We fly cameras for film and television crews, and our hired aircraft put their own propellers in too many shots.
We need a battery multirotor drone with a stabilised head for cinema cameras.

1. Volume is 40 a year. Works cost should stay near 9,000 euros, without camera and lens.
2. The head carries up to 6.8 kg. Our usual camera weighs 3.55 kg with its lens. The body is 102 mm wide, 136 deep and 130 high. The PL zoom reaches 211 mm ahead and is 114 mm across. Two 3/8-16 threads, 26 mm apart, are under the body.
3. Other equipment of up to 20 kg goes on the same mount.
4. In hover with a level lens, at any heading, no part of the aircraft may show above a line 25° below the horizon. The lens tilts from 50° down to straight up, and the head turns without end.
5. Rotor vibration must not show in the picture.
6. It hovers for 7 minutes with the usual camera and lands with a fifth of its charge. Our chargers are for 44.4 V packs.
7. With that camera aboard, one stopped motor must not bring it down.
8. It passes a 1.5 m van opening fully assembled, and weighs at most 30 kg ready to fly with the usual camera.
9. Battery and camera head each come off by hand. The motors' power electronics can be changed on location with hand tools.
10. It stands clear of 30 mm stones, and survives a landing at three times its weight.
11. It flies in light rain, from -10 to 40 °C.
12. We have a general machine, sheet metal and printing shop. Suppliers cover castings, forgings, extrusions, mouldings, composites, rubber, tube work, coatings and electronics.

# The design

**What has to be lifted**

I budget 16 kg for aircraft and battery, 3.15 kg for the head with its own batteries and 3.55 kg for the camera: 22.7 kg. With 20 kg on the mount it is 36 kg. I size the structure for 38 kg, because metal parts tend to outgrow a budget. As drawn they do: 26.5 kg less some 8.4 for the camera and the head as drawn, plus 20, is about 38 kg. The load cases are a 2 g pull-up and a 3 g landing.

**Camera above, battery below**

The clean view decides the layout. A camera slung under the aircraft sees its belly when it looks up. One on top has open sky, and needs only height to see over the propellers.

With the camera balanced, the lens axis is 341 mm above the arms. From a viewpoint 100 mm behind the front glass, the far edge of a propeller lies 272 mm down and 466 mm ahead, which is 30° below the horizon. The battery, budgeted at 9 kg, hangs underneath and offsets the high camera.

**Six arms, twelve rotors**

A flat ring of eight rotors within 1.5 m could have 400 mm propellers. Its 1.0 m² of disc would need less power. But its tips reach 750 mm out, which cuts the clear view to 26°. A stopped motor also leaves a dead corner, so the opposite motor must be throttled too.

I put two counter-rotating rotors on each of six arms. If one stops, its partner keeps up most of that arm's lift. The propellers are 330 mm moulded ones on a 973 mm circle. They are cheap to replace, which matters with twelve on each aircraft. The price is only 0.51 m² of disc and more hover power.

Ideal hover power at 22.7 kg is 3.0 kW. With coaxial, blade and motor losses I estimate 7.1 kW, or 160 A. The pieces as drawn suggest 26.5 kg, which takes 202 A and about 0.9 N m a motor. A stator 15 mm long bears 1.2 N m steadily, too little for the 20 kg payload. One of 20 mm is rated for 1.5, with 2.3 peak, and adds 0.7 kg over all twelve. A partner left alone needs about 1.9 N m. That is under its peak but over its steady rating, so the autopilot caps its lasting torque at 1.5 N m, and the pilot must land soon. The cap leaves four fifths of the arm's lift; with the opposite arm lowered as far, the other four rise by a tenth, to 1.0 N m a motor plus 0.2 for yaw.

**A hub that is mostly air**

A hub milled from one block would start as some 25 kg of aluminium. Two 1.5 mm sheets of 7075, 38 mm apart over their outer faces, put the metal where bending needs it. Laser cutting needs no tooling at forty a year. Carbon laminate would be stiffer, but the cost aim rules it out for plates and tubes.

Each arm is a 25 x 1 mm tube of 7075, held by split clamps whose centres are 108 mm apart. At 38 kg and 2 g an arm lifts 124 N. Its lever to the outer clamp's face is 235 mm: 29 N m over 435 mm³ is 67 MPa. The section through the 14 mm wire holes, between the clamps, sees about as much. Even tripled at a hole's edge, that is 200 MPa, far below the alloy's yield of about 500.

**Legs that lean out**

Four 16 x 1.5 mm tubes of 7075 lean out by 35°. The arms' plane stands 266 mm up and the battery reaches 215 mm below it, so 51 mm stay clear. In a 3 g landing on only two legs, each takes 560 N at 151 mm from its socket: 84 N m over 227 mm³ is 371 MPa. The tube survives, but bends enough to let the hub sink by about 9 mm. That leaves 42 mm. Legs 20 mm shorter would leave 28, and a 30 mm stone could reach the battery.

**Current for twelve motors**

Twelve cells in series give 44.4 V, and 32 Ah gives the flight time. Full throttle takes 1,130 A for ten seconds. Two plugs feed two flat copper rings, and every controller plugs into those. A ring carries at most 282 A through 28 mm², or 10 A/mm², which warms it by about 5 K in that time. A loom of twelve long cable pairs would crowd the hub.

The controllers sit outside the plates in finned, gasketed aluminium cases. They cool there, and four screws hold each one.

**Coming apart by hand**

A bayonet would need a twist, which straight power pins forbid. So battery and head each have a 40 mm spigot that pushes into a slit collar. A cam lever pinches the collar, and a sprung pin drops into the spigot's groove. Two pointed posts catch the battery 22 mm short of home, before spigot and power pins meet.

The upper collar stands on a plate on six silicone dampers. Three posts catch that plate after 2 mm of lift, should a damper tear.

**A head without gears**

Gear backlash of 0.1° moves the picture by 0.09 mm on the sensor at 50 mm focal length. All three axes are therefore direct drives of 0.75 N m, with 2.1 peak. That torque holds 6.8 kg only 11 mm off its axis, so balance comes first. Three clamped slides give 40 mm fore and aft for the whole arm, 98 mm of height for the cage and 31 mm for the camera on its plate.

Pan and roll share one turned module. Its bearings stand 45 mm apart, because the camera hangs some 200 mm ahead of the roll drive. At 6.8 kg the front bearing takes about 450 N a g, so 1.35 kN in a landing, against a static rating of 4.1 kN.

Two bent 25 mm tubes join pan to roll. They slide for balance, and the left one carries the leads. A single milled bracket would need a large block and a separate slide.

**Leads that turn with the head**

Two 22.2 V packs ride on the head and power camera and motors. Only commands and video cross the endless pan axis, through a capsule slip ring. Leads to tilt and camera run up the left tube, through the hollow roll shaft, and along beam and left arm; the camera's go on through the tilt shaft. Slack loops under the pan yoke and beside the camera feed the slides.

**Forty a year**

No piece but the rubber foot needs a mould. Covers, battery case and ducts are printed in nylon powder. Most blocks are milled from 6061; motor shafts, cage clamps and the quick-release collars are 7075. Motors, controllers, bearings, cells and radios are bought.

**Putting it together and mending it**

The bottom plate comes first, with collar, plugs, leg sockets, rings and autopilot. The arms are laid in their lower clamps, then the top plate closes the hub. Controllers go on from outside, followed by deck, legs and propellers. Twelve screws free the deck again for access to the autopilot and to the controllers' signal plugs.

**Check against the brief**

1. Cost: not costed; quotes must be added up against the 9,000 euros before release. Sheet and tube in place of carbon, printed covers, moulded propellers and the shared drive and collar serve it.
2. Camera of 6.8 kg: bearings suffice; balance with the heaviest camera to be tested.
3. 20 kg payload: met on steady ratings. At 38 kg, hover takes about 350 A, where the battery's tab board is rated for 400, and 1.3 N m a motor against 1.5. Both figures are to be checked once the aircraft is weighed; if they leave too little, the frame must lose mass or the tab board needs a higher rating. The charge lasts some 4 minutes. The dampers must also suit both loads, which is to be tested.
4. View: met, 30°. Tilt: met once balanced, 65° down to 150° up. With this long lens the head's full 90° down is out of reach, and with all slides at zero the lens touches at 55°. Endless pan: met.
5. Vibration: to be tested, once the dampers' stiffness is chosen to keep the head's natural frequency well below the rotors' speed.
6. Hover: 32 Ah x 0.8 / 202 A is 7.6 minutes at 26.5 kg, to be tested. If cold cells use up the 0.6 in hand, mass must come off. The 44.4 V pack is met.
7. Stopped motor: to be tested, with its partner capped.
8. Width: met, 1,303 mm. Mass: the budget is 22.7 kg, but the pieces as drawn suggest about 26.5 kg, 3.5 under the limit; to be weighed.
9. Removal by hand: met. Controller change: met with hand tools, but the deck must be lifted to unplug the signal lead. Either spigot fits either collar, though only one way round is wired.
10. Stones: met standing, 51 mm. A 3 g landing on two legs leaves 42 mm, less what the rubber feet and the hub give. The leg tubes hold by calculation; the landing as a whole is to be tested.
11. Rain and temperature: to be tested. Controller cases and battery are sealed; hub and head only shed spray, so their boards need a protective lacquer, which isn't specified yet.

design.py (build123d, millimetres) builds the pieces and their assembly, and ends with product, the parts list, where each made piece names the folder of its shop programs. Its other words: bodies: what moves as one, the first standing still; joins: how the copies of a body hold; joints: a tree, each at 0 in the pose drawn; stops: copies that meet at the end of a range; cables: drawn only; order: each copy with the way it comes from, and how far; show: about six seconds of the product at work; carries: the load of its use; yearly: how many are made in a year; spec: the ratings, loads, sizes and flows of such a product; drives: what moves each axis; tools: tool points with their payload; balances: it walks, flies, swims or balances. Part 1 of 4:

FILE: design.py
"""Twelve-rotor coaxial cinema drone with a three-axis gimbal on top and a quick-release pack below."""
import math

from build123d import *


# ---------------------------------------------------------------- standard sizes
PITCH = {2.5: 0.45, 3: 0.5, 4: 0.7, 6: 1.0, 7: 0.75, 8: 1.0}
CLEAR = {2.5: 2.9, 3: 3.4, 4: 4.5}
CLINCH = {3: (4.2, 6.3, 1.5), 4: (5.4, 7.9, 2)}  # press nuts, of the hardened kind that 7075 sheet needs: hole, outside, height
PILOT, TAPPING_CLEAR = 2.3, 3.2  # for 2.9 tapping screws
CAP_SEAT_D, CAP_SEAT_DEEP = 7.6, 5  # counterbore for an M4 cap screw
BOND = 0.03  # play of a bonded or piloted round seat
TUBE_BOND = 0.3  # play of a bonded seat for drawn tube, which comes up to 0.1 over
CORNER_R, DEEP_CORNER_R = 3.2, 5.2  # inside corners left by a 6 and a 10 mm cutter
LEAD_IN = 0.5  # chamfer at the mouth of a seat
BEARING_6807, BEARING_6805, BEARING_6801, BEARING_696 = (35, 47, 7), (25, 37, 7), (12, 21, 5), (6, 15, 5)  # bore, outside, width
SPACER = (8, 4.3)  # round spacers for M4: outside, bore
SNAP_RING, RING_PLAY = {12: (11.4, 1.3, 1), 25: (24.2, 1.5, 1.2), 37: (38, 2.3, 1.5)}, 0.1  # SW 12, SW 25 and SB 37: groove, width, thickness
TIGHT = 0.01  # interference of a bearing's seat
DOWEL = (3, 10)  # ISO 2338

# ---------------------------------------------------------------- hub; heights count from the plane of the arms
ARM_ANGLES = range(0, 360, 60)
LEG_ANGLES, POD_ANGLES = (30, 150, 210, 330), (270, 90)  # the bays between the arms; the nose comes first
PLATE_T = 1.5
GAP_Z, SKIN_Z = 17.5, 19  # inner and outer face of each hub plate
FINGER_W, FINGER_END = 52, 252
BAY_R, POD_R = 128, 158
HUB_HOLE_D = 110
CLAMP_T, CLAMP_W, SPLIT = 10, 50, 0.3
CLAMP_X, CLAMP_SCREW_Y = (138, 246), 19
PIN_D, PIN_L = 3, 32  # keeps the tube from twisting
TUBE_D, TUBE_WALL, TUBE_FROM, TUBE_TO = 25, 1, 131, 516
WIRE_HOLE_D, WIRE_IN_X = 14, 176  # the phase wires enter the tube here
PHASE_D, PHASE_Y, PHASE_Z = 3.6, (-4.2, 0, 4.2), 3
WIRE_GROMMET, DECK_GROMMET = (PHASE_D, 17, 20), (6.5, 10, 14)  # bore, hole, flange
BUSH_X, BUSH_WINDOW, BUSH_BARB = 111.5, (39, 30), 0.5  # a controller's plug passes this window
BULLET, BULLET_X = (4.8, 20), (190, 212, 234)  # the phase wires' connectors lie staggered in the tube
VENT_AT, VENT_D = (0, -104), 12
SWITCH_AT, SWITCH_D = (-24, 140), 7  # arming switch on the tail
PATCH_X, PATCH, COAX_D = 241.5, (20, 8), 1.8  # two satellite antennas, on the fingers along x and clear of the gimbal
COAX_HOLE_AT, COAX_HOLE_D, COAX_IN_X = (237, 5), 4, 213.5  # their leads go through the finger, and into the tube from the side
STUB_ANTENNA, STUB_STUD, STUB_HOLES, TELEMETRY_AT = (10, 30), 8, [(136, -36.5), (136, 36.5)], (24, 140)  # two antennas hang under each pod, and one stands on the tail

# ---------------------------------------------------------------- rotors
ROTOR_R = 486.5
MOTOR_Z, MOTOR_D, MOTOR_H = 23, 58, 37.5
MOTOR_HOLES = [(15 * math.cos(math.radians(a)), 15 * math.sin(math.radians(a))) for a in (45, 135, 225, 315)]  # M4 on 30
MOUNT_L, MOUNT_W, MOUNT_T = 44, 38, 3
RIB_T, RIB_W, RIB_GAP, RIB_SCREW_Z = 7, 16.5, 0.4, 15.6
RIB_X = (MOUNT_L - RIB_T) / 2
LEAD_X, LEAD_WINDOW = -12.5, (30, 13)  # where the phase wires rise to the motor
WIRE_OUT_X = ROTOR_R + LEAD_X + 1
PROP_D, PROP_HUB_D, PROP_HUB_H = 330, 24, 13
BLADE = [(9, 12, 18, 7), (20, 14, 27, 5), (36, 22, 32, 3.4), (55, 27, 31, 2.8), (90, 24.5, 27, 2.2), (130, 19, 22, 1.6), (158, 14, 19, 1.2), (PROP_D / 2, 9, 18, 0.9)]  # radius, chord, angle, thickness
SPINNER_D, SPINNER_H = 17, 17

# ---------------------------------------------------------------- speed controllers
CASE_X, CASE_L, CASE_W, CASE_H, CASE_WALL = 189, 82, 50, 10, 2
FINS, FIN_PITCH, FIN_T, FIN_H = 11, 8, 2, 4
GASKET_T, CASE_FOOT_H, CASE_FOOT_D = 1.5, 1, 6  # the case stands on four feet, and squeezes its foam gasket by a third
CASE_ROOM, CASE_LEDGE, CASE_NOTCH = 8, 6.6, (22, 7.4)
CASE_HOLES = [(x, y) for x in (-36, 36) for y in (-20, 20)]
ESC_SIZE, ESC_HOLES, PCB_T = (60, 36), [(-20, 14.5), (20, -14.5)], 1.6
FET_H, PAD_T = 0.9, 0.75  # the transistors squeeze their gap pad by a third
SEAL_BORE = 0.9  # of a lead's diameter: the seal grips each lead
CASE_Z, ESC_EDGE = SKIN_Z + CASE_FOOT_H, CASE_X - ESC_SIZE[0] / 2
POWER_D, SIGNAL_D, HARNESS_D, CABLE_BEND = 5, 1.6, 3, 3.05  # the last in diameters
RED_Y, BLACK_Y, WHITE_Y, LEAD_Z = 6.6, 0, -7, CASE_Z + CASE_NOTCH[1] / 2
BRANCH_X, BRANCH, BRANCH_PLUG_L, BRANCH_NOSE, BRANCH_PITCH, BRANCH_WALL = 92, (22, 20, 10), 14, 10, 10, 1.2  # each controller's socket on the bus rings, and its plug
BRANCH_Y, BRANCH_Z, BRANCH_END = (RED_Y + BLACK_Y) / 2, 6, BRANCH_X + BRANCH_PLUG_L
PLUS_Y, MINUS_Y = BRANCH_Y + BRANCH_PITCH / 2, BRANCH_Y - BRANCH_PITCH / 2
LEADS = {"red": (POWER_D, [(ESC_EDGE, RED_Y, LEAD_Z), (BUSH_X + 13, RED_Y, LEAD_Z), (BRANCH_END + 10, PLUS_Y, BRANCH_Z), (BRANCH_END, PLUS_Y, BRANCH_Z)]),  # from a controller's edge down through the plate
         "black": (POWER_D, [(ESC_EDGE, BLACK_Y, LEAD_Z), (BUSH_X + 13, BLACK_Y, LEAD_Z), (BRANCH_END + 10, MINUS_Y, BRANCH_Z), (BRANCH_END, MINUS_Y, BRANCH_Z)]),
         "white": (SIGNAL_D, [(ESC_EDGE, WHITE_Y, LEAD_Z + 1.2), (BUSH_X + 18, WHITE_Y, LEAD_Z + 1.2), (BUSH_X + 10, WHITE_Y, 12.6), (BRANCH_X - 12, WHITE_Y, 12.6)])}

# ---------------------------------------------------------------- legs, covers and pods
LEG_ANGLE, LEG_TOP_R, LEG_D, LEG_WALL, LEG_L = 35, 124, 16, 1.5, 310
SOCKET_W, SOCKET_BACK, SOCKET_DEEP, SOCKET_HALF = 24, 102, 38, 11
SOCKET_HOLES, SOCKET_THREAD, SOCKET_NOTCH_R = [(108, -6.5), (108, 6.5)], 10, 119
FOOT_D, FOOT_L, FOOT_SOLE, FOOT_EDGE, FOOT_TOP_EDGE = 27, 55, 8, 5, 3
COVER_W, COVER_LOW, COVER_T, COVER_RIBS, COVER_RIB_PITCH = 86, -24, 4, 7, 6.5
COVER_HOLES, POD_HOLES = [(122, -26), (122, 26)], [(148, -45), (148, 45)]
WINDOW_SIZE, WINDOW_T, POD_SHELF, POD_SHELF_W = (78, 30), 2, -10, 56
WALL = 2  # of printed covers
HUB_Z = (LEG_L + FOOT_SOLE - FOOT_EDGE) * math.cos(math.radians(LEG_ANGLE)) + (FOOT_D / 2 - FOOT_EDGE) * math.sin(math.radians(LEG_ANGLE)) + FOOT_EDGE

# ---------------------------------------------------------------- power bus and avionics
PLUS_R, MINUS_R, BUS_W, BUS_T = 49, 69, 14, 2
BUS_POST_R, BOARD_POST_R = 84, 35
DOUBLER_T, DOUBLER_R, DOUBLER_ARM_W, DOUBLER_PAD = 5, 40, 20, (44, 38)
DOUBLER_TOP = DOUBLER_T - GAP_Z
GUIDE_ANGLES, GUIDE, GUIDE_FOOT, GUIDE_TIP, GUIDE_THREAD = (150, 330), (8, 35), (12, 2), (3, 7), 9  # diameters and lengths of the two posts that lead the pack in
DATA_X, DATA_SLEEVE_H, DATA_PINS = 7.5, 8, [(x, y) for x in (-5.5, 5.5) for y in (-1.5, 1.5)]
RISE_R, TAP_Y, TAP_FUSE = PLUS_R + 1, 14, (4, 10)  # where leads rise to the boxes, and a regulator's meet the rings
POWER_Y, POWER_TAIL_D, POWER_PIN_D, POWER_HOLE_D, POWER_SCREW_X = (PLUS_R + MINUS_R) / 2, 6, 8, 13, 14
POWER_SIZE, POWER_PIN_L, POWER_STUD = (18, 38), 12, (SKIN_Z - BUS_T / 2, SKIN_Z + 8)  # the M6 studs, from their shoulders
CARRIER_Z, CARRIER_APOTHEM, CARRIER_HOLE_D = 9, 46, 3.2
PORT_Y, PORT_Z = 6, CARRIER_Z + PCB_T + 2  # plugs at the carrier board's edges
PILOT_PORT_Y, MODULE_PORT_R, LINK_PORT_R = 27, 32, 34.5  # upright plugs for the autopilot, the six modules, and the gimbal and the pack
GEL, GEL_AT, AUTOPILOT = 6, 15, (38, 38, 20)

# ---------------------------------------------------------------- deck, isolator and quick release
BOX_X, BOX_SIZE, BOX_ROOM, BOX_SCREW_Y, BOX_EDGE, BOX_THREAD = 71, (14, 56, 26), (11.5, 38, 21), 23.5, 2, 7.5
DECK_Z, DECK_T, DECK_R = SKIN_Z + BOX_SIZE[2], 2, 78
DAMPER_R, DAMPER_D, DAMPER_H = 58, 20, 12
ISOLATOR_Z, ISOLATOR_T = DECK_Z + DECK_T + DAMPER_H, 4
SNUBBER_R, SNUBBER_ANGLES, SNUBBER_L = 50, (30, 150, 270), 20  # three posts catch the isolator plate after 2 mm, should a damper be overloaded
SNUBBER_GROMMET, SNUBBER_LIP, SNUBBER_WASHER = (11, 13, 17), 2, (16, 4.3, 1.2)
RECEIVER_Z = ISOLATOR_Z + ISOLATOR_T
RECEIVER_D, RECEIVER_H, RECEIVER_SLIT, RECEIVER_SCREW_R, RECEIVER_SCREW_ANGLES = 52, 11, 4, 30, (50, 130, 220, 260)
SKIRT_D, SKIRT_L, SKIRT_HOLE_D = 48, 9, 48.4  # the receiver's collar goes on through its plate
LUG_X, LUG_END, LUG_W = 33, 39, 20
LATCH_X, LATCH_BOSS_W, LATCH_D, LATCH_PIN_D, LATCH_STROKE = -31, 14, 8, 4, 3  # index plunger M8 x 1
SPIGOT_D, SPIGOT_PLAY, SPIGOT_FLANGE, SPIGOT_L, SPIGOT_GROOVE, SPIGOT_CONE = 40, 0.05, (46, 1.5), 21, (36, 4.4), (35.5, 4)
OUTPUT_PILOT_D = 16
CONTACT_Z, CONTACT_GAP, CONTACT_PAD_T, CONTACT_UNDER = ISOLATOR_Z - 1, 4.5, 4, 5  # the gimbal's signal contacts
OUTPUT_HOLES = [(13 * math.cos(math.radians(a)), 13 * math.sin(math.radians(a))) for a in (45, 135, 225, 315)]

# ---------------------------------------------------------------- flight pack
PACK_TOP = -SKIN_Z - RECEIVER_H - SPIGOT_FLANGE[1]
PACK_PLATE_T, HOOD_H = 4, 14.5
HOOD_RIB_X, HOOD_RIB = 15, (3, 8)  # two ribs under the roof, beside the sockets
HOOD_VENT_AT, HOOD_GRIP = (44, 25), (60, 12, 4)  # a relief vent, and a ledge for the fingers at each end
PACK_W, PACK_L, PACK_H, PACK_WALL = 115, 230, 160, 2
BAND_Y, BAND_W, BAND_T = 81, 32, 5
PACK_RIM = PACK_TOP - PACK_PLATE_T - HOOD_H
PACK_HOLES = [(x, side * BAND_Y + y) for x in (-59, 59) for side in (-1, 1) for y in (-9, 9)]
CELLS, CELL, CELL_TAB, CELL_TAB_Y = 12, (8, 220, 150), (0.5, 30, 12), 21
SWELL_PAD = ((PACK_W - 2 * PACK_WALL - CELLS * CELL[0]) / 2, *CELL[1:])  # foam, as fitted: the two pads take up 10 % of swelling

# ---------------------------------------------------------------- pan and roll drive; z counts from the yoke's front face
STATOR_70 = dict(outer=70, gap=51, bore=40, stack=10, head=5, rim=2)
STATOR_50 = dict(outer=50, gap=35, bore=24, stack=25, head=4, rim=1.6)
DRUM_D, DRUM_L, DRUM_FLANGE_D, DRUM_BACK, BELL_D, BELL_T, BELL_BOSS_D = 75, 28, 90, 2.5, 72, 2.5, 52
DRUM_HOLES, DRUM_THREAD, CAP_THREAD, SHAFT_THREAD = [(x, y) for x in (-22, 22) for y in (-35, 35)], 7, 5.5, 11.2
STACK_Z, TOWER_D, TOWER_H, LIP_D = -18.5, 42, 28, 33
FRONT_BEARING_Z, REAR_BEARING_Z = -DRUM_L, 17.5  # 45 apart: with 6.8 kg, roll puts 450 N a g on the 6807 (C0 4.1 kN) and 360 N on the 6805 (2.6 kN)
LIP_Z = REAR_BEARING_Z + BEARING_6805[2]
OUTPUT_Z, SHOULDER_D = FRONT_BEARING_Z - 1, 28
MAGNET = (15, 10, 5)
SHAFT_BORES, TILT_SHAFT_BORES, BORE_STEP_Z = (10, 7), (5.5, 7), 14  # from the output end, and from the tip
LEAD_HOLE_D, DRUM_LEAD_R, YOKE_LEAD_R, PAD_R, PAD_PITCH = 9, 28, 24, 23, 2.6
CAP_R, CAP_H, CAP_ROOF, EAR_R, EAR_ANGLE, EAR_D = 28.5, 13, 1.5, 29.5, -45, 10
TAIL_R, TAIL_W = 55, 15
AXIS_BOARD_R, AXIS_HOLE_D, BOARD_RELIEF = 26.5, 17, (54, 1)  # the board stands on its two ears only, over this recess
AXIS_PORT_IN, AXIS_PORT_OUT = (12.5, 12.5), (-20.5, 0)  # the axis board's two side-entry plugs
SLIP_HEAD = (12, 9, 4)  # diameter, across its flats, height
PAN_TAIL, ROLL_TAIL, TILT_TAIL = -90, 145, 90  # the way each cap's cable duct points

# ---------------------------------------------------------------- gimbal links
PAN_Z = RECEIVER_Z + RECEIVER_H + SPIGOT_FLANGE[1] - OUTPUT_Z
AXIS_Z, ROLL_Y, TILT_Y = 340, 203, -25
ROLL_RANGE, TILT_RANGE = [-60, 60], [-90, 165]
YOKE_W, YOKE_T, YOKE_EDGE, YOKE_ROOM, YOKE_BACK = 120, 30, 10, (53, 73), 4
PAN_YOKE_L, YOKE_WAIST, YOKE_BRIDGE = 90, 58, 16
PINCH_X, PINCH_END, PINCH_SLIT, PINCH_BORE = 63, 70, 1.5, TUBE_D + 0.1  # each end of the pan yoke's bridges is a slit clamp
PAN_SLIDE = 40  # the tubes slide forward by this much, to balance pan
ROLL_YOKE_L, ROLL_SHOULDER = 108, 22
ROLL_POCKET, ROLL_POCKET_Y, ROLL_VENTS = (53, 64, 27.5), 73, [(-16, 76), (0, 76), (16, 76), (-8, 92), (8, 92)]
ROLL_STOP_Y, ROLL_STOP, ROLL_STOP_FOOT, ROLL_STOP_THREAD = 60, (10, 36), (16, 3), 9  # the beam meets this post 3 degrees past either end of roll
PAN_TUBE_X, PAN_TUBE_WALL, PAN_BEND_R, PAN_TUBE_TOP = 45, 1.5, 100, ROLL_SHOULDER + 1
PAN_TUBE_RUN = ROLL_Y + YOKE_T / 2 - PAN_BEND_R + PAN_YOKE_L / 2
PAN_TUBE_RISE = AXIS_Z + PAN_TUBE_TOP - PAN_Z - YOKE_T / 2 - PAN_BEND_R
TUBE_PORT = PAN_TUBE_TOP + 31.5  # from the tube's top to the hole under the roll cap's duct
TUBE_PORT_D, TUBE_INLET_Y, TUBE_INLET_LEAN = 12, 20, 20  # the leads enter the left tube from below, between the bridges and clear of the motor
SLIDE_PIN_Y, SLIDE_PIN_Z = (PAN_YOKE_L / 2 - YOKE_BRIDGE - PIN_D / 2, PAN_YOKE_L / 2 + PAN_SLIDE + PIN_D / 2), 0.8  # two pins in the right tube meet the rear bridge
COWL_NOSE, COWL_NOSE_W, COWL_FLOOR, COWL_BEVEL, COWL_SCREWS = -80, 84, -9, 10, [(-12, 13), (12, 13)]
HOLDER_X, HOLDER, HOLDER_Z, HOLDER_FRONT = 93.5, (43, 96, 39), 4.5, -47
BLADE_BLOCK, BLADE_Z, BLADE_PITCH, BLADE_SIZE = (18, 6, 9), -3.5, 9, (1, 7, 6)  # the contacts in a holder's end wall
BEAM_L, BEAM_H, BEAM_END_H, BEAM_T, BEAM_WALL, BEAM_ROOM, BEAM_PLATE_T = 276, 48, 28, 17.5, 2.2, (244, 15), 3
BEAM_BOW, BEAM_HORN = (120, 23.5), 36
BEAM_Y = ROLL_Y + OUTPUT_Z - BEAM_PLATE_T
BEAM_HOLES = [(sx * x, sz * z) for x, z in ((56, 17.8), (110, 13)) for sx in (-1, 1) for sz in (-1, 1)]
BEAM_HUB_HOLES, BEAM_HUB_SEAT = [(x, z) for x in (-20, 20) for z in (-18.5, 18.5)], (6, 13)  # these screws enter from the front, and carry the cage's overhang
BEAM_END_HOLES, BEAM_WAY = [(y, z) for y in (-22.5, -5.5) for z in (-8.5, 8.5)], (-11, 9)
BEAM_THREAD, BEAM_END_THREAD, BEAM_WAY_L = 8, 11.2, 18
POST_X, CAGE_D, CAGE_WALL, CAGE_PITCH, RAIL_Z = 111, 14, 1, 25, (218, 439)
CORNER_H, CORNER_REACH, POST_FOOT = 18, 22, 196
POST_L = RAIL_Z[1] + CORNER_H / 2 - POST_FOOT
POST_PIN_L = 18  # a pin in each post rests on the side clamp, so that a loosened cage cannot drop
RAIL_L = 2 * POST_X - CAGE_D - 0.4
GRIP_SIZE, GRIP_EAR_Y, GRIP_SCREW_X, GRIP_PILOT_D, GRIP_SEAT = (30, 62, 10), 25, 8.5, 8, (8.4, 4.5)
GRIP_HOLES, GRIP_EAR_HOLES, TWIN = [(-GRIP_SCREW_X, 0), (GRIP_SCREW_X, 0)], [(0, -GRIP_EAR_Y), (0, GRIP_EAR_Y)], [(0, -CAGE_PITCH / 2), (0, CAGE_PITCH / 2)]
GRIP_SCREW_SEAT = 4.6  # the screws that hold a clamp on its shaft or plate lie this far under its split
HUB_FACE_X = POST_X + GRIP_SIZE[2]  # the side arms' z counts outward from here
SIDE_IN, SIDE_T, SIDE_H, SIDE_L = BEAM_L / 2 - HUB_FACE_X, 20, 28, BEAM_Y + BEAM_PLATE_T - TILT_Y
SIDE_HOLES = [(z, BEAM_Y + y - TILT_Y) for y, z in BEAM_END_HOLES]
CHANNEL, CHANNEL_Y, SIDE_LID, LID_T = (23, 108, 18.5), 96, (25.6, 126), 1
LID_HOLES = [(-8, -59), (8, 59)]
CAN_FROM, CAN_TO, NECK_ANGLE, TILT_BEARING_Z, TILT_STACK_Z = 1, 45.5, 35, 2.5, 14.5
STOP_PIN_R, STOP_PIN_ANGLE, STOP_PIN_OUT, STOP_GROOVE = 24.2, 65, 3.5, (4, 3)  # a pin on the cage runs in a groove of the can, 2 degrees past either end of tilt
IDLER_BEARING_Z, IDLER_LIP_D, STUB_D, STUB_BODY = SIDE_IN + 2, 18, 24, 16
SIDE_WAY, SIDE_WAY_Y = (9, 46, 14.5), SIDE_L - 32  # the cable's way from the beam
STAGE_SIZE, STAGE_Y, STAGE_SLOT, STAGE_SLOT_Y, CAMERA_SCREW_Y = (46, 140, 14), 38, (10, 68), 68, (47, 73)
STAGE_WINDOWS = [(0, -18), (0, 18)]
CAMERA_X, CAMERA_Y, CAMERA_SIZE = 10, -61, (102, 136, 130)  # set over to the right, to balance the tilt motor
LENS_Z = RAIL_Z[0] + GRIP_SIZE[2] + STAGE_SIZE[2] + CAMERA_SIZE[2] / 2
CAMERA_SCREW_L, CAMERA_SCREW_HEAD = 22.2, 19
IMU, IMU_Y = (8, 24, 12), 20  # on the camera plate's left edge

BASE = (Align.CENTER, Align.CENTER, Align.MIN)
TOP = (Align.CENTER, Align.CENTER, Align.MAX)
UP, DOWN = (0, 0, 1), (0, 0, -1)


def polar(r, angle):
    return r * math.cos(math.radians(angle)), r * math.sin(math.radians(angle))


def turned(points, angles):
    """The points, repeated about the z axis at each angle."""
    return [tuple(Vector(*p).rotate(Axis.Z, a))[:2] for a in angles for p in points]


def drilled(at, along, d, depth, point=False):
    """A round hole in the piece being built; with point, it ends in the drill's cone."""
    with Locations(Plane(at, z_dir=along)):
        Cylinder(d / 2, depth, align=BASE, mode=Mode.SUBTRACT)
        if point:
            with Locations((0, 0, depth)):
                Cone(d / 2, 0, 0.3 * d, align=BASE, mode=Mode.SUBTRACT)


def tapped(at, along, d, depth):
    """A blind thread, drilled three pitches deeper."""
    drilled(at, along, d, depth)
    drilled(at, along, round(d - PITCH[d], 2), depth + 3 * PITCH[d], point=True)


def lead_in(at, along, d):
    with Locations(Plane(at, z_dir=along)):
        Cone(d / 2 + LEAD_IN, d / 2, LEAD_IN, align=BASE, mode=Mode.SUBTRACT)


def seat(at, along, d, depth):
    """A bored or reamed hole with a lead-in."""
    drilled(at, along, d, depth)
    lead_in(at, along, d)


def holes(points, d):
    """Round holes in the sketch being built."""
    with Locations(*points):
        Circle(d / 2, mode=Mode.SUBTRACT)


def inside_corners(sketch):
    """The corners of a sketch's outline that point into it."""
    face = sketch.faces()[0]
    filled = lambda v: sum(face.is_inside(Vector(v) + Vector(*polar(0.2, a + 2))) for a in range(0, 360, 10))
    return [v for v in face.outer_wire().vertices() if filled(v) > 19]


def section(*corners):
    """Half the section of a round piece, as (diameter, z) corners."""
    with BuildSketch(Plane.XZ) as half:
        Polygon(*[(d / 2, z) for d, z in corners], align=None)
    return half.sketch


def make_ring(outer, inner, height, z=0):
    """A plain ring or tube along z."""
    with BuildPart() as ring:
        with BuildSketch(Plane.XY.offset(z)):
            Circle(outer / 2)
            Circle(inner / 2, mode=Mode.SUBTRACT)
        extrude(amount=height)
    return ring.part


# ================================================================ hub plates
CLAMP_HOLES = turned([(x, y) for x in CLAMP_X for y in (-CLAMP_SCREW_Y, CLAMP_SCREW_Y)], ARM_ANGLES)
CASE_NUTS = turned([(CASE_X + x, y) for x, y in CASE_HOLES], ARM_ANGLES)
BUS_POSTS, HUB_POSTS = turned([(BUS_POST_R, 0)], LEG_ANGLES), turned([(BUS_POST_R, 0)], LEG_ANGLES + POD_ANGLES)
GUIDE_HOLES = turned([(BUS_POST_R, 0)], GUIDE_ANGLES)
HUB_NUTS = CLAMP_HOLES + [at for at in HUB_POSTS if at not in GUIDE_HOLES]
RECEIVER_HOLES = turned([(RECEIVER_SCREW_R, 0)], RECEIVER_SCREW_ANGLES)
SNUBBER_HOLES = turned([(SNUBBER_R, 0)], SNUBBER_ANGLES)
BOARD_POSTS = turned([(BOARD_POST_R, 0)], LEG_ANGLES)
BOX_HOLES = turned([(BOX_X, -BOX_SCREW_Y), (BOX_X, BOX_SCREW_Y)], ARM_ANGLES)
DAMPER_HOLES = turned([(DAMPER_R, 0)], ARM_ANGLES)
POWER_HOLES = turned([(PLUS_R, 0), (MINUS_R, 0)], POD_ANGLES)
POWER_SCREWS = turned([(POWER_Y, -POWER_SCREW_X), (POWER_Y, POWER_SCREW_X)], POD_ANGLES)
DATA_HOLES = [(DATA_X, -POWER_Y), (DATA_X, POWER_Y)]


def bay_half(r):
    """Half the width of a bay between two fingers, at that distance from the centre."""
    return r * math.tan(math.radians(30)) - FINGER_W / 2 / math.cos(math.radians(30))


def hub_outline():
    """The star that both plates share, with the holes that both have."""
    corners = []
    for a in ARM_ANGLES:
        r = POD_R if a + 30 in POD_ANGLES else BAY_R
        corners += turned([(FINGER_END, -FINGER_W / 2), (FINGER_END, FINGER_W / 2)], [a]) + turned([(r, -bay_half(r)), (r, bay_half(r))], [a + 30])
    with BuildSketch() as star:
        Polygon(*corners, align=None)
        fillet([v for v in star.vertices() if Vector(v).length > FINGER_END], 4)
        holes(CASE_NUTS, CLINCH[3][0])
        holes(turned(SOCKET_HOLES, LEG_ANGLES), CLEAR[4])
        with PolarLocations(WIRE_IN_X, len(ARM_ANGLES)):
            Circle(WIRE_GROMMET[1] / 2, mode=Mode.SUBTRACT)
        with PolarLocations(BUSH_X, len(ARM_ANGLES)):
            RectangleRounded(*BUSH_WINDOW, 4.5, mode=Mode.SUBTRACT)
    return star.sketch


def make_top_plate():
    with BuildPart() as plate:
        with BuildSketch():
            add(hub_outline())
            holes([(0, 0)], HUB_HOLE_D)
            holes(CLAMP_HOLES + HUB_POSTS, CLEAR[4])
            holes(BOX_HOLES, CLEAR[3])
            holes([SWITCH_AT, TELEMETRY_AT], SWITCH_D + 0.2)
            holes(turned([COAX_HOLE_AT], (0, 180)), COAX_HOLE_D)
        extrude(amount=PLATE_T)
    return plate.part


def pack_seat_holes():
    """What the bottom plate and its doubler share: the holes for the pack's receiver and plugs."""
    holes([(0, 0)], SKIRT_HOLE_D)
    holes([(x, -y) for x, y in RECEIVER_HOLES], CLEAR[4])
    holes(POWER_HOLES, POWER_HOLE_D)
    holes(POWER_SCREWS, CLEAR[3])
    holes(DATA_HOLES, CLEAR[4])


def make_bottom_plate():
    with BuildPart() as plate:
        with BuildSketch():
            add(hub_outline())
            holes(HUB_NUTS, CLINCH[4][0])
            holes(GUIDE_HOLES, CLEAR[4])
            pack_seat_holes()
            holes(turned(STUB_HOLES, POD_ANGLES), SWITCH_D + 0.2)
            holes(turned(COVER_HOLES, LEG_ANGLES) + turned(POD_HOLES, POD_ANGLES), TAPPING_CLEAR)
            holes([VENT_AT], VENT_D + 0.2)
            with Locations(*[Rot(0, 0, a) * Pos(SOCKET_NOTCH_R + 10, 0) for a in LEG_ANGLES]):
                RectangleRounded(20, SOCKET_W + 1, 1, mode=Mode.SUBTRACT)  # the leg socket leans through here
        extrude(amount=PLATE_T)
    return plate.part


def make_doubler():
    """Lies on the bottom plate, and takes the pack's weight and sway out to six spacers that tie both plates together"""
    with BuildPart() as doubler:
        with BuildSketch() as star:
            Circle(DOUBLER_R)
            with PolarLocations(BUS_POST_R / 2, len(HUB_POSTS), LEG_ANGLES[0]):
                SlotCenterToCenter(BUS_POST_R, DOUBLER_ARM_W)
            with PolarLocations(POWER_Y - 4, len(POD_ANGLES), POD_ANGLES[1]):
                RectangleRounded(*DOUBLER_PAD, 5)
            fillet(inside_corners(star), 2)
            holes(HUB_POSTS, CLEAR[4])
            pack_seat_holes()
        extrude(amount=DOUBLER_T)
    return doubler.part


GUIDE_OUTSIDE = [(GUIDE_FOOT[0], 0), GUIDE_FOOT, (GUIDE[0], GUIDE_FOOT[1] + 2), (GUIDE[0], GUIDE[1] - GUIDE_TIP[1]), (GUIDE_TIP[0], GUIDE[1])]


def make_guide_post():
    """Its point finds the pack plate 22 mm short of home: before the spigot enters (19.5) and before the pins meet (11)"""
    with BuildPart() as post:
        revolve(section((0, 0), *GUIDE_OUTSIDE, (0, GUIDE[1])), Axis.Z)
        tapped((0, 0, 0), UP, 4, GUIDE_THREAD)
    return post.part


def make_wire_bush():
    """Snaps into the plate's window once the controller is plugged in; its three leads lie in open notches."""
    long, wide = BUSH_WINDOW[0] - 0.2, BUSH_WINDOW[1] - 0.2
    with BuildPart() as bush:
        with BuildSketch():
            RectangleRounded(long, wide, 4.4)
        extrude(amount=-PLATE_T - 1.5)
        with BuildSketch():
            RectangleRounded(long + 2.2, wide + 2.2, 5.5)
        extrude(amount=0.8)
        with BuildSketch(Plane.YZ):
            for s in (-1, 1):
                Polygon(*[(s * y, z) for y, z in ((wide / 2, -PLATE_T), (wide / 2, -PLATE_T - 1.5), (wide / 2 + BUSH_BARB, -PLATE_T))][::s], align=None)
        extrude(amount=3, both=True)
        with BuildSketch():
            with GridLocations(0, wide - 3.4, 1, 2):
                SlotOverall(long - 10, 1)  # lets the barb spring
            for d, (_, (x, y, _), (_, low_y, _), _) in LEADS.values():
                with Locations((x - BUSH_X - d - 5 + long / 2, (3 * y + low_y) / 4)):
                    SlotOverall(long, d + 0.9)
        extrude(amount=4, both=True, mode=Mode.SUBTRACT)
    return bush.part


# ================================================================ arms
def make_arm_clamp():
    with BuildPart() as clamp:
        with BuildSketch(Plane.YZ):
            with Locations((0, SPLIT)):
                Rectangle(CLAMP_W, GAP_Z - SPLIT, align=(Align.CENTER, Align.MIN))
            Circle(TUBE_D / 2, mode=Mode.SUBTRACT)
        extrude(amount=CLAMP_T / 2, both=True)
        for y in (-CLAMP_SCREW_Y, CLAMP_SCREW_Y):
            drilled((0, y, GAP_Z), DOWN, CLEAR[4], GAP_Z)
        drilled((0, 0, GAP_Z), DOWN, PIN_D, GAP_Z)
    return clamp.part


TUBE_HOLES = [(CLAMP_X[0], PIN_D), (WIRE_IN_X, WIRE_HOLE_D), (WIRE_OUT_X, WIRE_HOLE_D)]


def make_arm_tube():
    with BuildPart() as tube:
        with BuildSketch(Plane.YZ.offset(TUBE_FROM)):
            Circle(TUBE_D / 2)
            Circle(TUBE_D / 2 - TUBE_WALL, mode=Mode.SUBTRACT)
        extrude(amount=TUBE_TO - TUBE_FROM)
        for x, d in TUBE_HOLES:
            drilled((x, 0, TUBE_D), DOWN, d, 2 * TUBE_D)
        drilled((COAX_IN_X, TUBE_D, 0), (0, -1, 0), COAX_HOLE_D + 1, 2 * TUBE_D)
    return tube.part


def make_motor_mount():
    """One half: a motor flange and two ribs that pass one side of the tube. The other half is the same, upside down."""
    under = MOTOR_Z - MOUNT_T
    with BuildPart() as mount:
        with BuildSketch(Plane.XY.offset(under)) as flange:
            Rectangle(MOUNT_L, MOUNT_W)
            fillet(flange.vertices(), 2)
            RectangleRounded(*LEAD_WINDOW, CORNER_R, mode=Mode.SUBTRACT)
            holes(MOTOR_HOLES, CLEAR[4])
        extrude(amount=MOUNT_T)
        with BuildSketch(Plane.XY.offset(under)):
            with Locations((-RIB_X, RIB_GAP), (RIB_X, RIB_GAP)):
                Rectangle(RIB_T, RIB_W - RIB_GAP, align=(Align.CENTER, Align.MIN))
        extrude(amount=RIB_GAP - 2 * under)
        drilled((-MOUNT_L, 0, 0), (1, 0, 0), TUBE_D, 2 * MOUNT_L)
        for x in (-RIB_X, RIB_X):
            drilled((x, 0, -RIB_SCREW_Z), (0, 1, 0), CLEAR[3], RIB_W)
            drilled((x, 0, RIB_SCREW_Z), (0, 1, 0), 3, RIB_W)
    return mount.part


def make_tube_plug(d, wall, head):
    with BuildPart() as plug:
        Cylinder(d / 2, head, align=BASE)
        fillet(plug.edges().sort_by(Axis.Z)[-1], 0.4 * head)
        Cylinder(d / 2 - wall - BOND, 13, align=TOP)
        Cylinder(d / 2 - 3, 13, align=TOP, mode=Mode.SUBTRACT)
    return plug.part


# ================================================================ rotor motor and propeller, bought
MOTOR_BEARING_Z, MOTOR_BASE_T, MOTOR_TOWER_D = (1.5, 24), 5, 19


def make_motor_base():
    bore, outer, width = BEARING_696
    with BuildPart() as base:
        with BuildSketch():
            Circle(24)
            with PolarLocations(26, 4):
                Circle(8, mode=Mode.SUBTRACT)  # air inlets between the four arms
            holes(MOTOR_HOLES, 4)
            with Locations((LEAD_X, 0)):
                RectangleRounded(5, 12.5, 1.5, mode=Mode.SUBTRACT)
        extrude(amount=MOTOR_BASE_T)
        Cylinder(MOTOR_TOWER_D / 2, MOTOR_BEARING_Z[1] + width, align=BASE)
        drilled((0, 0, 0), UP, outer - 3, MOTOR_H)
        drilled((0, 0, 0), UP, outer, MOTOR_BEARING_Z[0] + width)
        drilled((0, 0, MOTOR_BEARING_Z[1]), UP, outer, width)
    return base.part


def make_motor_stator():
    with BuildPart() as stator:
        with BuildSketch(Plane.XY.offset(8)):
            Circle(25)
            with PolarLocations(20, 12, 15):
                Rectangle(12, 1.6, mode=Mode.SUBTRACT)  # slots between twelve teeth
        extrude(amount=20)
        with BuildSketch(Plane.XY.offset(5.8)):
            Circle(23)
            Circle(10.5, mode=Mode.SUBTRACT)
            with PolarLocations(20, 12, 15):
                Rectangle(12, 1.6, mode=Mode.SUBTRACT)
        extrude(amount=24.4)  # the coils stand out above and below
        drilled((0, 0, 0), UP, MOTOR_TOWER_D, MOTOR_H)
    return stator.part


def make_motor_bearings():
    bore, outer, width = BEARING_696
    with BuildPart() as pair:
        for z in MOTOR_BEARING_Z:
            add(make_ring(outer, bore + 0.06, width, z))
    return pair.part


def make_motor_bell():
    bore = BEARING_696[0]
    stud = MOTOR_H + PROP_HUB_H + 9
    with BuildPart() as bell:
        revolve(section((0, 0.4), (8.5, 0.4), (8.5, 1.45), (bore, 1.45), (bore, 29.05), (8.5, 29.05), (8.5, 31.5), (48, 31.5), (52, 28.5), (MOTOR_D, 28.5),
                        (MOTOR_D, 30.5), (50, 34), (22, 35.5), (20, MOTOR_H), (bore, MOTOR_H), (bore, stud), (0, stud)), Axis.Z)
    return bell.part


def make_magnet_ring():
    with BuildPart() as ring:
        add(make_ring(MOTOR_D, 55.4, 23, 5.5))
        with BuildSketch(Plane.XY.offset(8)):
            with PolarLocations(26.5, 14):
                Rectangle(2.2, 9.5)  # fourteen magnets
        extrude(amount=20)
    return ring.part


def make_propeller(hand):
    """hand 1 turns anticlockwise from above, -1 clockwise; the hub's middle is the origin."""
    with BuildPart() as blade:
        for r, chord, angle, thick in BLADE:
            with BuildSketch(Plane.YZ.offset(r)):
                with BuildLine(Rot(0, 0, hand * angle)):
                    nose, tail = (hand * chord / 2, 0), (-hand * chord / 2, 0)
                    Spline(tail, (-hand * chord / 6, 0.55 * thick), (hand * chord / 4, 0.6 * thick), nose)
                    Spline(nose, (hand * chord / 4, -0.4 * thick), (-hand * chord / 6, -0.3 * thick), tail)
                make_face()
        loft(ruled=True)
    with BuildPart() as propeller:
        Cylinder(PROP_HUB_D / 2, PROP_HUB_H)
        with PolarLocations(0, 3):
            add(blade.part)
        Hole(BEARING_696[0] / 2 + 0.025)
    return propeller.part


def make_spinner():
    with BuildPart() as spinner:
        with BuildSketch(Plane.XZ):
            with BuildLine():
                Polyline((0, SPINNER_H), (0, 0), (SPINNER_D / 2, 0), (SPINNER_D / 2, 3))
                RadiusArc((SPINNER_D / 2, 3), (1, SPINNER_H), -20)
                Line((1, SPINNER_H), (0, SPINNER_H))
            make_face()
        revolve(axis=Axis.Z)
        drilled((0, 0, 0), UP, 6, 10.5)
        drilled((0, -SPINNER_D, 12.5), (0, 1, 0), 2.5, 2 * SPINNER_D)  # for the tommy bar
    return spinner.part


# ================================================================ speed controllers
def case_room(ledges=False):
    with BuildSketch() as room:
        Rectangle(CASE_L - 2 * CASE_WALL, CASE_W - 2 * CASE_WALL)
        with Locations(*[(x + math.copysign(2, x), y + math.copysign(2, y)) for x, y in CASE_HOLES]):
            RectangleRounded(14, 14, 4, mode=Mode.SUBTRACT)
        if ledges:
            with Locations(*[(x, y + math.copysign(6, y)) for x, y in ESC_HOLES]):
                SlotCenterToCenter(12, 8, rotation=90, mode=Mode.SUBTRACT)
        fillet([v for v in room.vertices() if abs(abs(v.X) - CASE_L / 2 + CASE_WALL) < 0.01 or abs(abs(v.Y) - CASE_W / 2 + CASE_WALL) < 0.01], 2.6)
    return room.sketch


def make_controller_case():
    with BuildPart() as case:
        Box(CASE_L, CASE_W, CASE_H, align=BASE)
        with Locations((0, 0, CASE_H)):
            with GridLocations(FIN_PITCH, 0, FINS, 1):
                Box(FIN_T, CASE_W, FIN_H, align=BASE)
        with BuildSketch():
            RectangleRounded(CASE_L, CASE_W, 1)
        extrude(amount=CASE_H + FIN_H, mode=Mode.INTERSECT)
        extrude(case_room(), CASE_LEDGE, dir=UP, mode=Mode.SUBTRACT)
        extrude(case_room(ledges=True), CASE_ROOM, dir=UP, mode=Mode.SUBTRACT)
        with Locations((-CASE_L / 2, 0, 0)):
            Box(3 * CASE_WALL, *CASE_NOTCH, align=BASE, mode=Mode.SUBTRACT)  # for the lead seal
        for x, y in CASE_HOLES:
            with Locations((x, y, 0)):
                Cylinder(CASE_FOOT_D / 2, CASE_FOOT_H, align=TOP)
            drilled((x, y, CASE_H), DOWN, CLEAR[3], CASE_H + CASE_FOOT_H)
        for x, y in ESC_HOLES:
            drilled((x, y, 0), UP, 2.5, CASE_H)  # its screw fills it, with thread sealant
    return case.part


def make_case_gasket():
    with BuildPart() as gasket:
        with BuildSketch():
            RectangleRounded(CASE_L, CASE_W, 1)
            add(case_room(), mode=Mode.SUBTRACT)
            holes(CASE_HOLES, CASE_FOOT_D + 0.2)
        extrude(amount=GASKET_T)
    return gasket.part


def make_lead_seal():
    """Fills the case's notch round the three leads."""
    with BuildPart() as seal:
        with BuildSketch():
            Rectangle(*CASE_NOTCH)
            for d, ((_, y, z), *_) in LEADS.values():
                holes([(y, z - LEAD_Z)], SEAL_BORE * d)
        extrude(amount=CASE_WALL)
    return seal.part


def make_speed_controller():
    """The transistors lie toward the case, the capacitors toward the plate."""
    with BuildPart() as board:
        with BuildSketch():
            RectangleRounded(*ESC_SIZE, 2)
            holes(ESC_HOLES, 2.7)
        extrude(amount=-PCB_T)
        with GridLocations(8, 9, 6, 2):
            Box(6, 5, FET_H, align=BASE)
        with Locations((14, 5, -PCB_T)):
            with GridLocations(9, 9, 3, 2):
                Cylinder(4, 4.8, align=TOP)
        with Locations((2, -11, -PCB_T)):
            Box(7, 7, 1, align=TOP)
    return board.part


def make_block(x, y, z, edge=0):
    """A plain bought box, standing on z = 0."""
    with BuildPart() as block:
        Box(x, y, z, align=BASE)
        if edge:
            chamfer(block.edges().filter_by(Axis.Z), edge)
    return block.part


# ================================================================ legs, covers and pods
LEG_WAY = Vector(math.sin(math.radians(LEG_ANGLE)), 0, -math.cos(math.radians(LEG_ANGLE)))
LEG_MOUTH = Vector(LEG_TOP_R, 0, 0) + LEG_WAY * SOCKET_DEEP


def make_leg_socket():
    across = Vector(-LEG_WAY.Z, 0, LEG_WAY.X) * SOCKET_HALF
    outer, inner = LEG_MOUTH + across, LEG_MOUTH - across
    root = inner - LEG_WAY * ((inner.Z + GAP_Z) / LEG_WAY.Z)
    with BuildPart() as socket:
        with BuildSketch(Plane.XZ) as side:
            Polygon((SOCKET_BACK, GAP_Z), (SOCKET_BACK, -GAP_Z), (root.X, root.Z), (inner.X, inner.Z), (outer.X, outer.Z), (BAY_R + COVER_T, GAP_Z), align=None)
            fillet(inside_corners(side), DEEP_CORNER_R)
        extrude(amount=SOCKET_W / 2, both=True)
        seat(LEG_MOUTH, -LEG_WAY, LEG_D + TUBE_BOND, SOCKET_DEEP)
        for x, y in SOCKET_HOLES:
            tapped((x, y, GAP_Z), DOWN, 4, SOCKET_THREAD)
            tapped((x, y, -GAP_Z), UP, 4, SOCKET_THREAD)
    return socket.part


def make_foot():
    with BuildPart() as foot:
        Cylinder(FOOT_D / 2, FOOT_L, align=BASE)
        fillet(foot.edges().sort_by(Axis.Z)[0], FOOT_EDGE)
        chamfer(foot.edges().sort_by(Axis.Z)[-1], FOOT_TOP_EDGE)
        drilled((0, 0, FOOT_L), DOWN, LEG_D + 0.1, FOOT_L - FOOT_SOLE)
    return foot.part


def make_side_cover():
    """Two ribbed wings that close a bay, joined behind the leg socket."""
    slot = SOCKET_W + 0.4
    with BuildPart() as cover:
        with Locations((BAY_R + 0.2, 0, COVER_LOW)):
            Box(COVER_T, COVER_W, SKIN_Z - COVER_LOW, align=(Align.MIN, Align.CENTER, Align.MIN))
        with Locations(*[(BAY_R + COVER_T, y, COVER_LOW + k * COVER_RIB_PITCH) for y in (-30, 30) for k in range(COVER_RIBS)]):
            Box(5, COVER_W - 60, 3.2, align=(Align.MIN, Align.CENTER, Align.MIN))
        with BuildSketch():
            with Locations((SOCKET_BACK - 0.2 - WALL, 0)):
                Rectangle(BAY_R - SOCKET_BACK + 2 * WALL, slot + 2 * WALL, align=(Align.MIN, Align.CENTER))
            with Locations(*[(x + 3, y) for x, y in COVER_HOLES]):
                SlotCenterToCenter(6, 7)
        extrude(amount=GAP_Z, both=True)
        with Locations((SOCKET_BACK - 0.2, 0, 0)):
            Box(BAY_R, slot, 4 * SKIN_Z, align=(Align.MIN, Align.CENTER, Align.CENTER), mode=Mode.SUBTRACT)
        for x, y in COVER_HOLES:
            drilled((x, y, -GAP_Z), UP, PILOT, 2 * GAP_Z)
    return cover.part


def make_pod():
    """Closes the nose or the tail, and holds a window with sensors behind it."""
    plan = lambda front, inset: [(BAY_R, inset - bay_half(BAY_R)), (front, inset - bay_half(front)), (front, bay_half(front) - inset), (BAY_R, bay_half(BAY_R) - inset)]
    with BuildPart() as pod:
        with BuildSketch():
            Polygon(*plan(POD_R, 0.3), align=None)
        extrude(amount=GAP_Z, both=True)
        with BuildSketch(Plane.XY.offset(WALL - GAP_Z)):
            Polygon(*plan(POD_R - 2 * WALL, 2.6), align=None)
            with Locations(*[(x + 2, y + math.copysign(3, y)) for x, y in POD_HOLES]):
                RectangleRounded(12, 14, 4, mode=Mode.SUBTRACT)
        extrude(amount=2 * GAP_Z, mode=Mode.SUBTRACT)
        with Locations((BAY_R + 2, 0, POD_SHELF)):
            Box(POD_R - BAY_R - 5, POD_SHELF_W, GAP_Z + POD_SHELF, align=(Align.MIN, Align.CENTER, Align.MAX))
        with BuildSketch(Plane.YZ.offset(POD_R)):
            RectangleRounded(WINDOW_SIZE[0] + 0.2, WINDOW_SIZE[1] + 0.2, 3.1)
        extrude(amount=-WINDOW_T, mode=Mode.SUBTRACT)
        with BuildSketch(Plane.YZ.offset(POD_R)):
            RectangleRounded(WINDOW_SIZE[0] - 8, -2 * POD_SHELF, 2)
        extrude(amount=-2 * WALL, mode=Mode.SUBTRACT)
        for x, y in POD_HOLES:
            drilled((x, y, -GAP_Z), UP, PILOT, 2 * GAP_Z)
        for x, y in STUB_HOLES:
            drilled((x, y, -GAP_Z), UP, SWITCH_D + 0.5, WALL)
    return pod.part


def make_pod_window():
    with BuildPart() as window:
        with BuildSketch():
            RectangleRounded(*WINDOW_SIZE, 3)
        extrude(amount=WINDOW_T)
    return window.part


def make_pilot_camera():
    with BuildPart() as camera:
        Box(12, 19, 19, align=BASE)
        with Locations(Plane((6, 0, 9.5), z_dir=(1, 0, 0))):
            Cylinder(7, 10, align=BASE)
    return camera.part

# ================================================================ power bus and avionics
def make_bus_carrier():
    """Stands on the doubler. Its hub closes the pack's receiver and carries the board on four posts, and four arms carry both rings."""
    lid = SKIRT_L - SKIN_Z + 0.8
    with BuildPart() as carrier:
        revolve(section((0, lid), (2 * DOUBLER_R - 5, lid), (2 * DOUBLER_R - 5, DOUBLER_TOP), (2 * DOUBLER_R - 1, DOUBLER_TOP), (2 * DOUBLER_R - 1, lid + 1.5), (0, lid + 1.5)), Axis.Z)
        with Locations(*[Rot(0, 0, a) for a in LEG_ANGLES]):
            with Locations((DOUBLER_R - 2, 0, DOUBLER_TOP)):
                Box(BUS_POST_R - DOUBLER_R + 2, 7, -DOUBLER_TOP - BUS_T / 2, align=(Align.MIN, Align.CENTER, Align.MIN))
            with Locations((BOARD_POST_R, 0, lid)):
                Cylinder(3.5, CARRIER_Z - lid, align=BASE)
            with Locations((POWER_Y, 0, 0)):
                Box(MINUS_R - PLUS_R - BUS_W - 0.6, 7, 4)  # keeps the rings apart
            with Locations((BUS_POST_R, 0, DOUBLER_TOP)):
                Cylinder(6, GAP_Z - DOUBLER_TOP, align=BASE)
        for x, y in BUS_POSTS:
            drilled((x, y, GAP_Z), DOWN, SPACER[0] + 0.3, 2 * GAP_Z)
        for x, y in BOARD_POSTS:
            drilled((x, y, CARRIER_Z), DOWN, PILOT, 10)
        for x, y in turned([(PLUS_R, 0), (MINUS_R, 0)], LEG_ANGLES):
            drilled((x, y, 0), DOWN, PILOT, 11)
    return carrier.part


def make_bus_ring(r):
    with BuildPart() as ring:
        with BuildSketch():
            Circle(r + BUS_W / 2)
            Circle(r - BUS_W / 2, mode=Mode.SUBTRACT)
            holes(turned([(r, 0)], LEG_ANGLES), TAPPING_CLEAR)
            holes(turned([(r, 0)], POD_ANGLES), POWER_TAIL_D + 0.6)
        extrude(amount=BUS_T)
    return ring.part


def make_plus_ring():
    return make_bus_ring(PLUS_R)


def make_minus_ring():
    return make_bus_ring(MINUS_R)


def make_power_plug():
    """The aircraft's side, which is dead without a pack. It hangs under z = 0; its two studs rise through the plate to the rings."""
    with BuildPart() as plug:
        with BuildSketch():
            RectangleRounded(*POWER_SIZE, 6)
        extrude(amount=-RECEIVER_H)
        with Locations((0, PLUS_R - POWER_Y, -RECEIVER_H), (0, MINUS_R - POWER_Y, -RECEIVER_H)):
            Cylinder(POWER_PIN_D / 2, POWER_PIN_L, align=TOP)
        chamfer(plug.edges().group_by(Axis.Z)[0], 1)
        with Locations(*[(x, y, -RECEIVER_H) for x, y in DATA_PINS]):
            Cylinder(0.5, POWER_PIN_L / 2, align=TOP)
        with BuildSketch():
            SlotCenterToCenter(2 * POWER_SCREW_X, 8)
            holes([(-POWER_SCREW_X, 0), (POWER_SCREW_X, 0)], 3)
        extrude(amount=-7)
        with Locations((0, PLUS_R - POWER_Y), (0, MINUS_R - POWER_Y)):
            Cylinder(POWER_HOLE_D / 2 - 0.2, 12, align=BASE)
            Cylinder(5, POWER_STUD[0], align=BASE)
            Cylinder(POWER_TAIL_D / 2, POWER_STUD[1], align=BASE)
        with Locations((DATA_X, 0)):
            Cylinder(2, DATA_SLEEVE_H, align=BASE)  # the sleeve of the data lead
    return plug.part


def make_power_socket():
    """The pack's side, which is live: its contacts lie sunk in their bores. The hood holds it down by its flange."""
    tall, roof = -SKIN_Z - RECEIVER_H - PACK_RIM - PCB_T - 0.8, HOOD_H - WALL - PCB_T
    with BuildPart() as socket:
        with BuildSketch():
            RectangleRounded(*POWER_SIZE, 6)
        extrude(amount=tall)
        with BuildSketch(Plane.XY.offset(roof)):
            RectangleRounded(POWER_SIZE[0] + 5, POWER_SIZE[1] + 5, 8)
        extrude(amount=-2)
        for y in (PLUS_R - POWER_Y, MINUS_R - POWER_Y):
            seat((0, y, tall), DOWN, POWER_PIN_D + 0.05, POWER_PIN_L)
        for x, y in DATA_PINS:
            drilled((x, y, tall), DOWN, 1.05, POWER_PIN_L / 2)
    return socket.part


def branch_section(x, inset=0):
    """Two corners are cut off, so that a plug goes in one way round only."""
    with BuildSketch(Plane.YZ.offset(x)) as across:
        with Locations((BRANCH_Y, BRANCH_Z)):
            Rectangle(BRANCH[1] - 2 * inset, BRANCH[2] - 2 * inset)
        chamfer(across.vertices().group_by(Axis.X)[0], 2)
    return across.sketch


def make_branch_socket():
    """Its two tails are soldered to the rings on the bench; the longer one is insulated where it passes over the minus ring."""
    back = BRANCH_X - BRANCH[0]
    with BuildPart() as socket:
        extrude(branch_section(BRANCH_X), BRANCH[0], dir=(-1, 0, 0))
        extrude(branch_section(BRANCH_X, BRANCH_WALL), BRANCH_NOSE, dir=(-1, 0, 0), mode=Mode.SUBTRACT)
        with Locations((back, MINUS_Y, BUS_T / 2)):
            Box(7, 5, 3, align=(Align.MAX, Align.CENTER, Align.MIN))
        with Locations((back, PLUS_Y, BRANCH_Z - 1)):
            Box(back - PLUS_R + 4, 5, 3, align=(Align.MAX, Align.CENTER, Align.CENTER))
        with Locations((PLUS_R, PLUS_Y, BUS_T / 2)):
            Box(8, 5, 3, align=BASE)
    return socket.part


def make_branch_plug():
    with BuildPart() as plug:
        extrude(branch_section(BRANCH_X), BRANCH_PLUG_L, dir=(1, 0, 0))
        extrude(branch_section(BRANCH_X, BRANCH_WALL - 2 * TIGHT), BRANCH_NOSE, dir=(-1, 0, 0))
    return plug.part


def make_carrier_board():
    with BuildPart() as board:
        with BuildSketch():
            RegularPolygon(CARRIER_APOTHEM, 12, major_radius=False, rotation=15)
            holes(BOARD_POSTS, CARRIER_HOLE_D)
        extrude(amount=PCB_T)
    return board.part


def make_vent():
    with BuildPart() as vent:
        revolve(section((0, -4), (14, -4), (16, -3), (16, 0), (VENT_D, 0), (VENT_D, 6), (8, 6), (8, -2), (0, -2)), Axis.Z)
    return vent.part


def make_arming_switch():
    with BuildPart() as switch:
        revolve(section((0, -14), (9.5, -14), (9.5, -PLATE_T), (SWITCH_D, -PLATE_T), (SWITCH_D, 3), (4, 3), (4, 6), (0, 6)), Axis.Z)
    return switch.part


def make_antenna(d, height):
    with BuildPart() as antenna:
        Cylinder(d / 2, height, align=BASE)
        fillet(antenna.edges().sort_by(Axis.Z)[-1], min(5, d / 4))
    return antenna.part


def make_stub_antenna():
    with BuildPart() as antenna:
        add(make_antenna(*STUB_ANTENNA))
        Cylinder(SWITCH_D / 2, STUB_STUD, align=TOP)
    return antenna.part


# ================================================================ deck, isolator and quick release
def make_deck_box():
    """Carries the deck, and holds a radio or regulator in the room that faces inward."""
    with BuildPart() as box:
        with BuildSketch(Plane.YZ):
            Rectangle(*BOX_SIZE[1:])
        extrude(amount=BOX_SIZE[0] / 2, both=True)
        chamfer(box.edges().filter_by(Axis.Z).group_by(Axis.X)[-1], BOX_EDGE)
        with BuildSketch(Plane.YZ.offset(-BOX_SIZE[0] / 2)):
            RectangleRounded(*BOX_ROOM[1:], CORNER_R)
        extrude(amount=BOX_ROOM[0], mode=Mode.SUBTRACT)
        for y in (-BOX_SCREW_Y, BOX_SCREW_Y):
            tapped((0, y, BOX_SIZE[2] / 2), DOWN, 3, BOX_THREAD)
            tapped((0, y, -BOX_SIZE[2] / 2), UP, 3, BOX_THREAD)
    return box.part


def make_deck_collar():
    """Closes the gaps between the boxes."""
    apothem = BOX_X - BOX_SIZE[0] / 2 - 0.1
    with BuildPart() as collar:
        with BuildSketch():
            RegularPolygon(apothem, 6, major_radius=False, rotation=30)
            RegularPolygon(apothem - 1.5, 6, major_radius=False, rotation=30, mode=Mode.SUBTRACT)
        extrude(amount=BOX_SIZE[2] / 2, both=True)
        with PolarLocations(apothem, 6):
            Box(6, BOX_ROOM[1] - 2, 16, mode=Mode.SUBTRACT)
    return collar.part


def make_deck_plate():
    with BuildPart() as plate:
        with BuildSketch():
            RegularPolygon(BOX_X + BOX_SIZE[0] / 2, 6, major_radius=False, rotation=30)
            RegularPolygon(DECK_R, 6, major_radius=False, mode=Mode.INTERSECT)
            holes(BOX_HOLES, CLEAR[3])
            holes(DAMPER_HOLES + SNUBBER_HOLES, CLEAR[4])
            holes([(0, 0)], DECK_GROMMET[1])
        extrude(amount=DECK_T)
    return plate.part


def make_damper():
    with BuildPart() as damper:
        revolve(section((0, 0), (DAMPER_D, 0), (DAMPER_D, 2), (DAMPER_D - 3, DAMPER_H / 2), (DAMPER_D, DAMPER_H - 2), (DAMPER_D, DAMPER_H), (0, DAMPER_H)), Axis.Z)
        drilled((0, 0, 0), UP, 4, 5)
        drilled((0, 0, DAMPER_H), DOWN, 4, 5)
    return damper.part


def make_isolator_plate():
    with BuildPart() as plate:
        with BuildSketch() as star:
            Circle(DAMPER_R - 14)
            with PolarLocations(DAMPER_R / 2, 6):
                SlotCenterToCenter(DAMPER_R, DAMPER_D + 1)
            with Locations(*SNUBBER_HOLES):
                Circle(SNUBBER_GROMMET[2] / 2 + 2)
            fillet(inside_corners(star), 2)
            holes(DAMPER_HOLES + turned(RECEIVER_HOLES, [-90]), CLEAR[4])
            holes(SNUBBER_HOLES, SNUBBER_GROMMET[1])
            holes([(0, 0)], SKIRT_HOLE_D)
        extrude(amount=ISOLATOR_T)
    return plate.part


def make_contact_cup():
    """Bonded under the isolator plate, round the receiver's collar; its boss carries the spring pins up into the spigot"""
    floor, top, hole = ISOLATOR_T - SKIRT_L - 0.5, CONTACT_Z - ISOLATOR_Z, DECK_GROMMET[1]
    with BuildPart() as cup:
        revolve(section((hole, floor - 1.5), (SKIRT_D + 4, floor - 1.5), (SKIRT_D + 4, 0), (SKIRT_D + 0.8, 0), (SKIRT_D + 0.8, floor), (hole + 4, floor), (hole + 4, top), (hole, top)), Axis.Z)
    return cup.part


def make_receiver():
    """A slit collar, 20 long: a cam lever, which swings in the collar's plane, pinches its free jaw onto the spigot. A sprung latch pin drops into the spigot's groove."""
    with BuildPart() as receiver:
        with BuildSketch() as plan:
            Circle(RECEIVER_D / 2)
            with Locations(*[Rot(0, 0, a) * Pos(RECEIVER_SCREW_R / 2, 0) for a in RECEIVER_SCREW_ANGLES]):
                SlotCenterToCenter(RECEIVER_SCREW_R, 10)
            Rectangle(LUG_END, LUG_W, align=(Align.MIN, Align.CENTER))
            Rectangle(-LATCH_X, LATCH_BOSS_W, align=(Align.MAX, Align.CENTER))
            fillet(inside_corners(plan), 2.6)
            holes(RECEIVER_HOLES, 4)
        extrude(amount=RECEIVER_H)
        Cylinder(SKIRT_D / 2, SKIRT_L, align=TOP)
        seat((0, 0, RECEIVER_H), DOWN, SPIGOT_D, RECEIVER_H + SKIRT_L)
        Box(LUG_END, RECEIVER_SLIT, 2 * RECEIVER_H, align=(Align.MIN, Align.CENTER, Align.CENTER), mode=Mode.SUBTRACT)
        drilled((LUG_X, 0, RECEIVER_H / 2), (0, -1, 0), CLEAR[4], LUG_W)
        drilled((LUG_X, 0, RECEIVER_H / 2), (0, 1, 0), 4, LUG_W)
        drilled((0, 0, RECEIVER_H / 2), (-1, 0, 0), LATCH_D, -LATCH_X)
    return receiver.part


GROOVE_Z = -SPIGOT_FLANGE[1] - RECEIVER_H / 2
SPIGOT_OUTSIDE = [(SPIGOT_CONE[0], -SPIGOT_L), (SPIGOT_D - SPIGOT_PLAY, SPIGOT_CONE[1] - SPIGOT_L),  # the cone pushes the latch pin back
                  (SPIGOT_D - SPIGOT_PLAY, -SPIGOT_FLANGE[1]), (SPIGOT_FLANGE[0], -SPIGOT_FLANGE[1]), (SPIGOT_FLANGE[0], 0)]
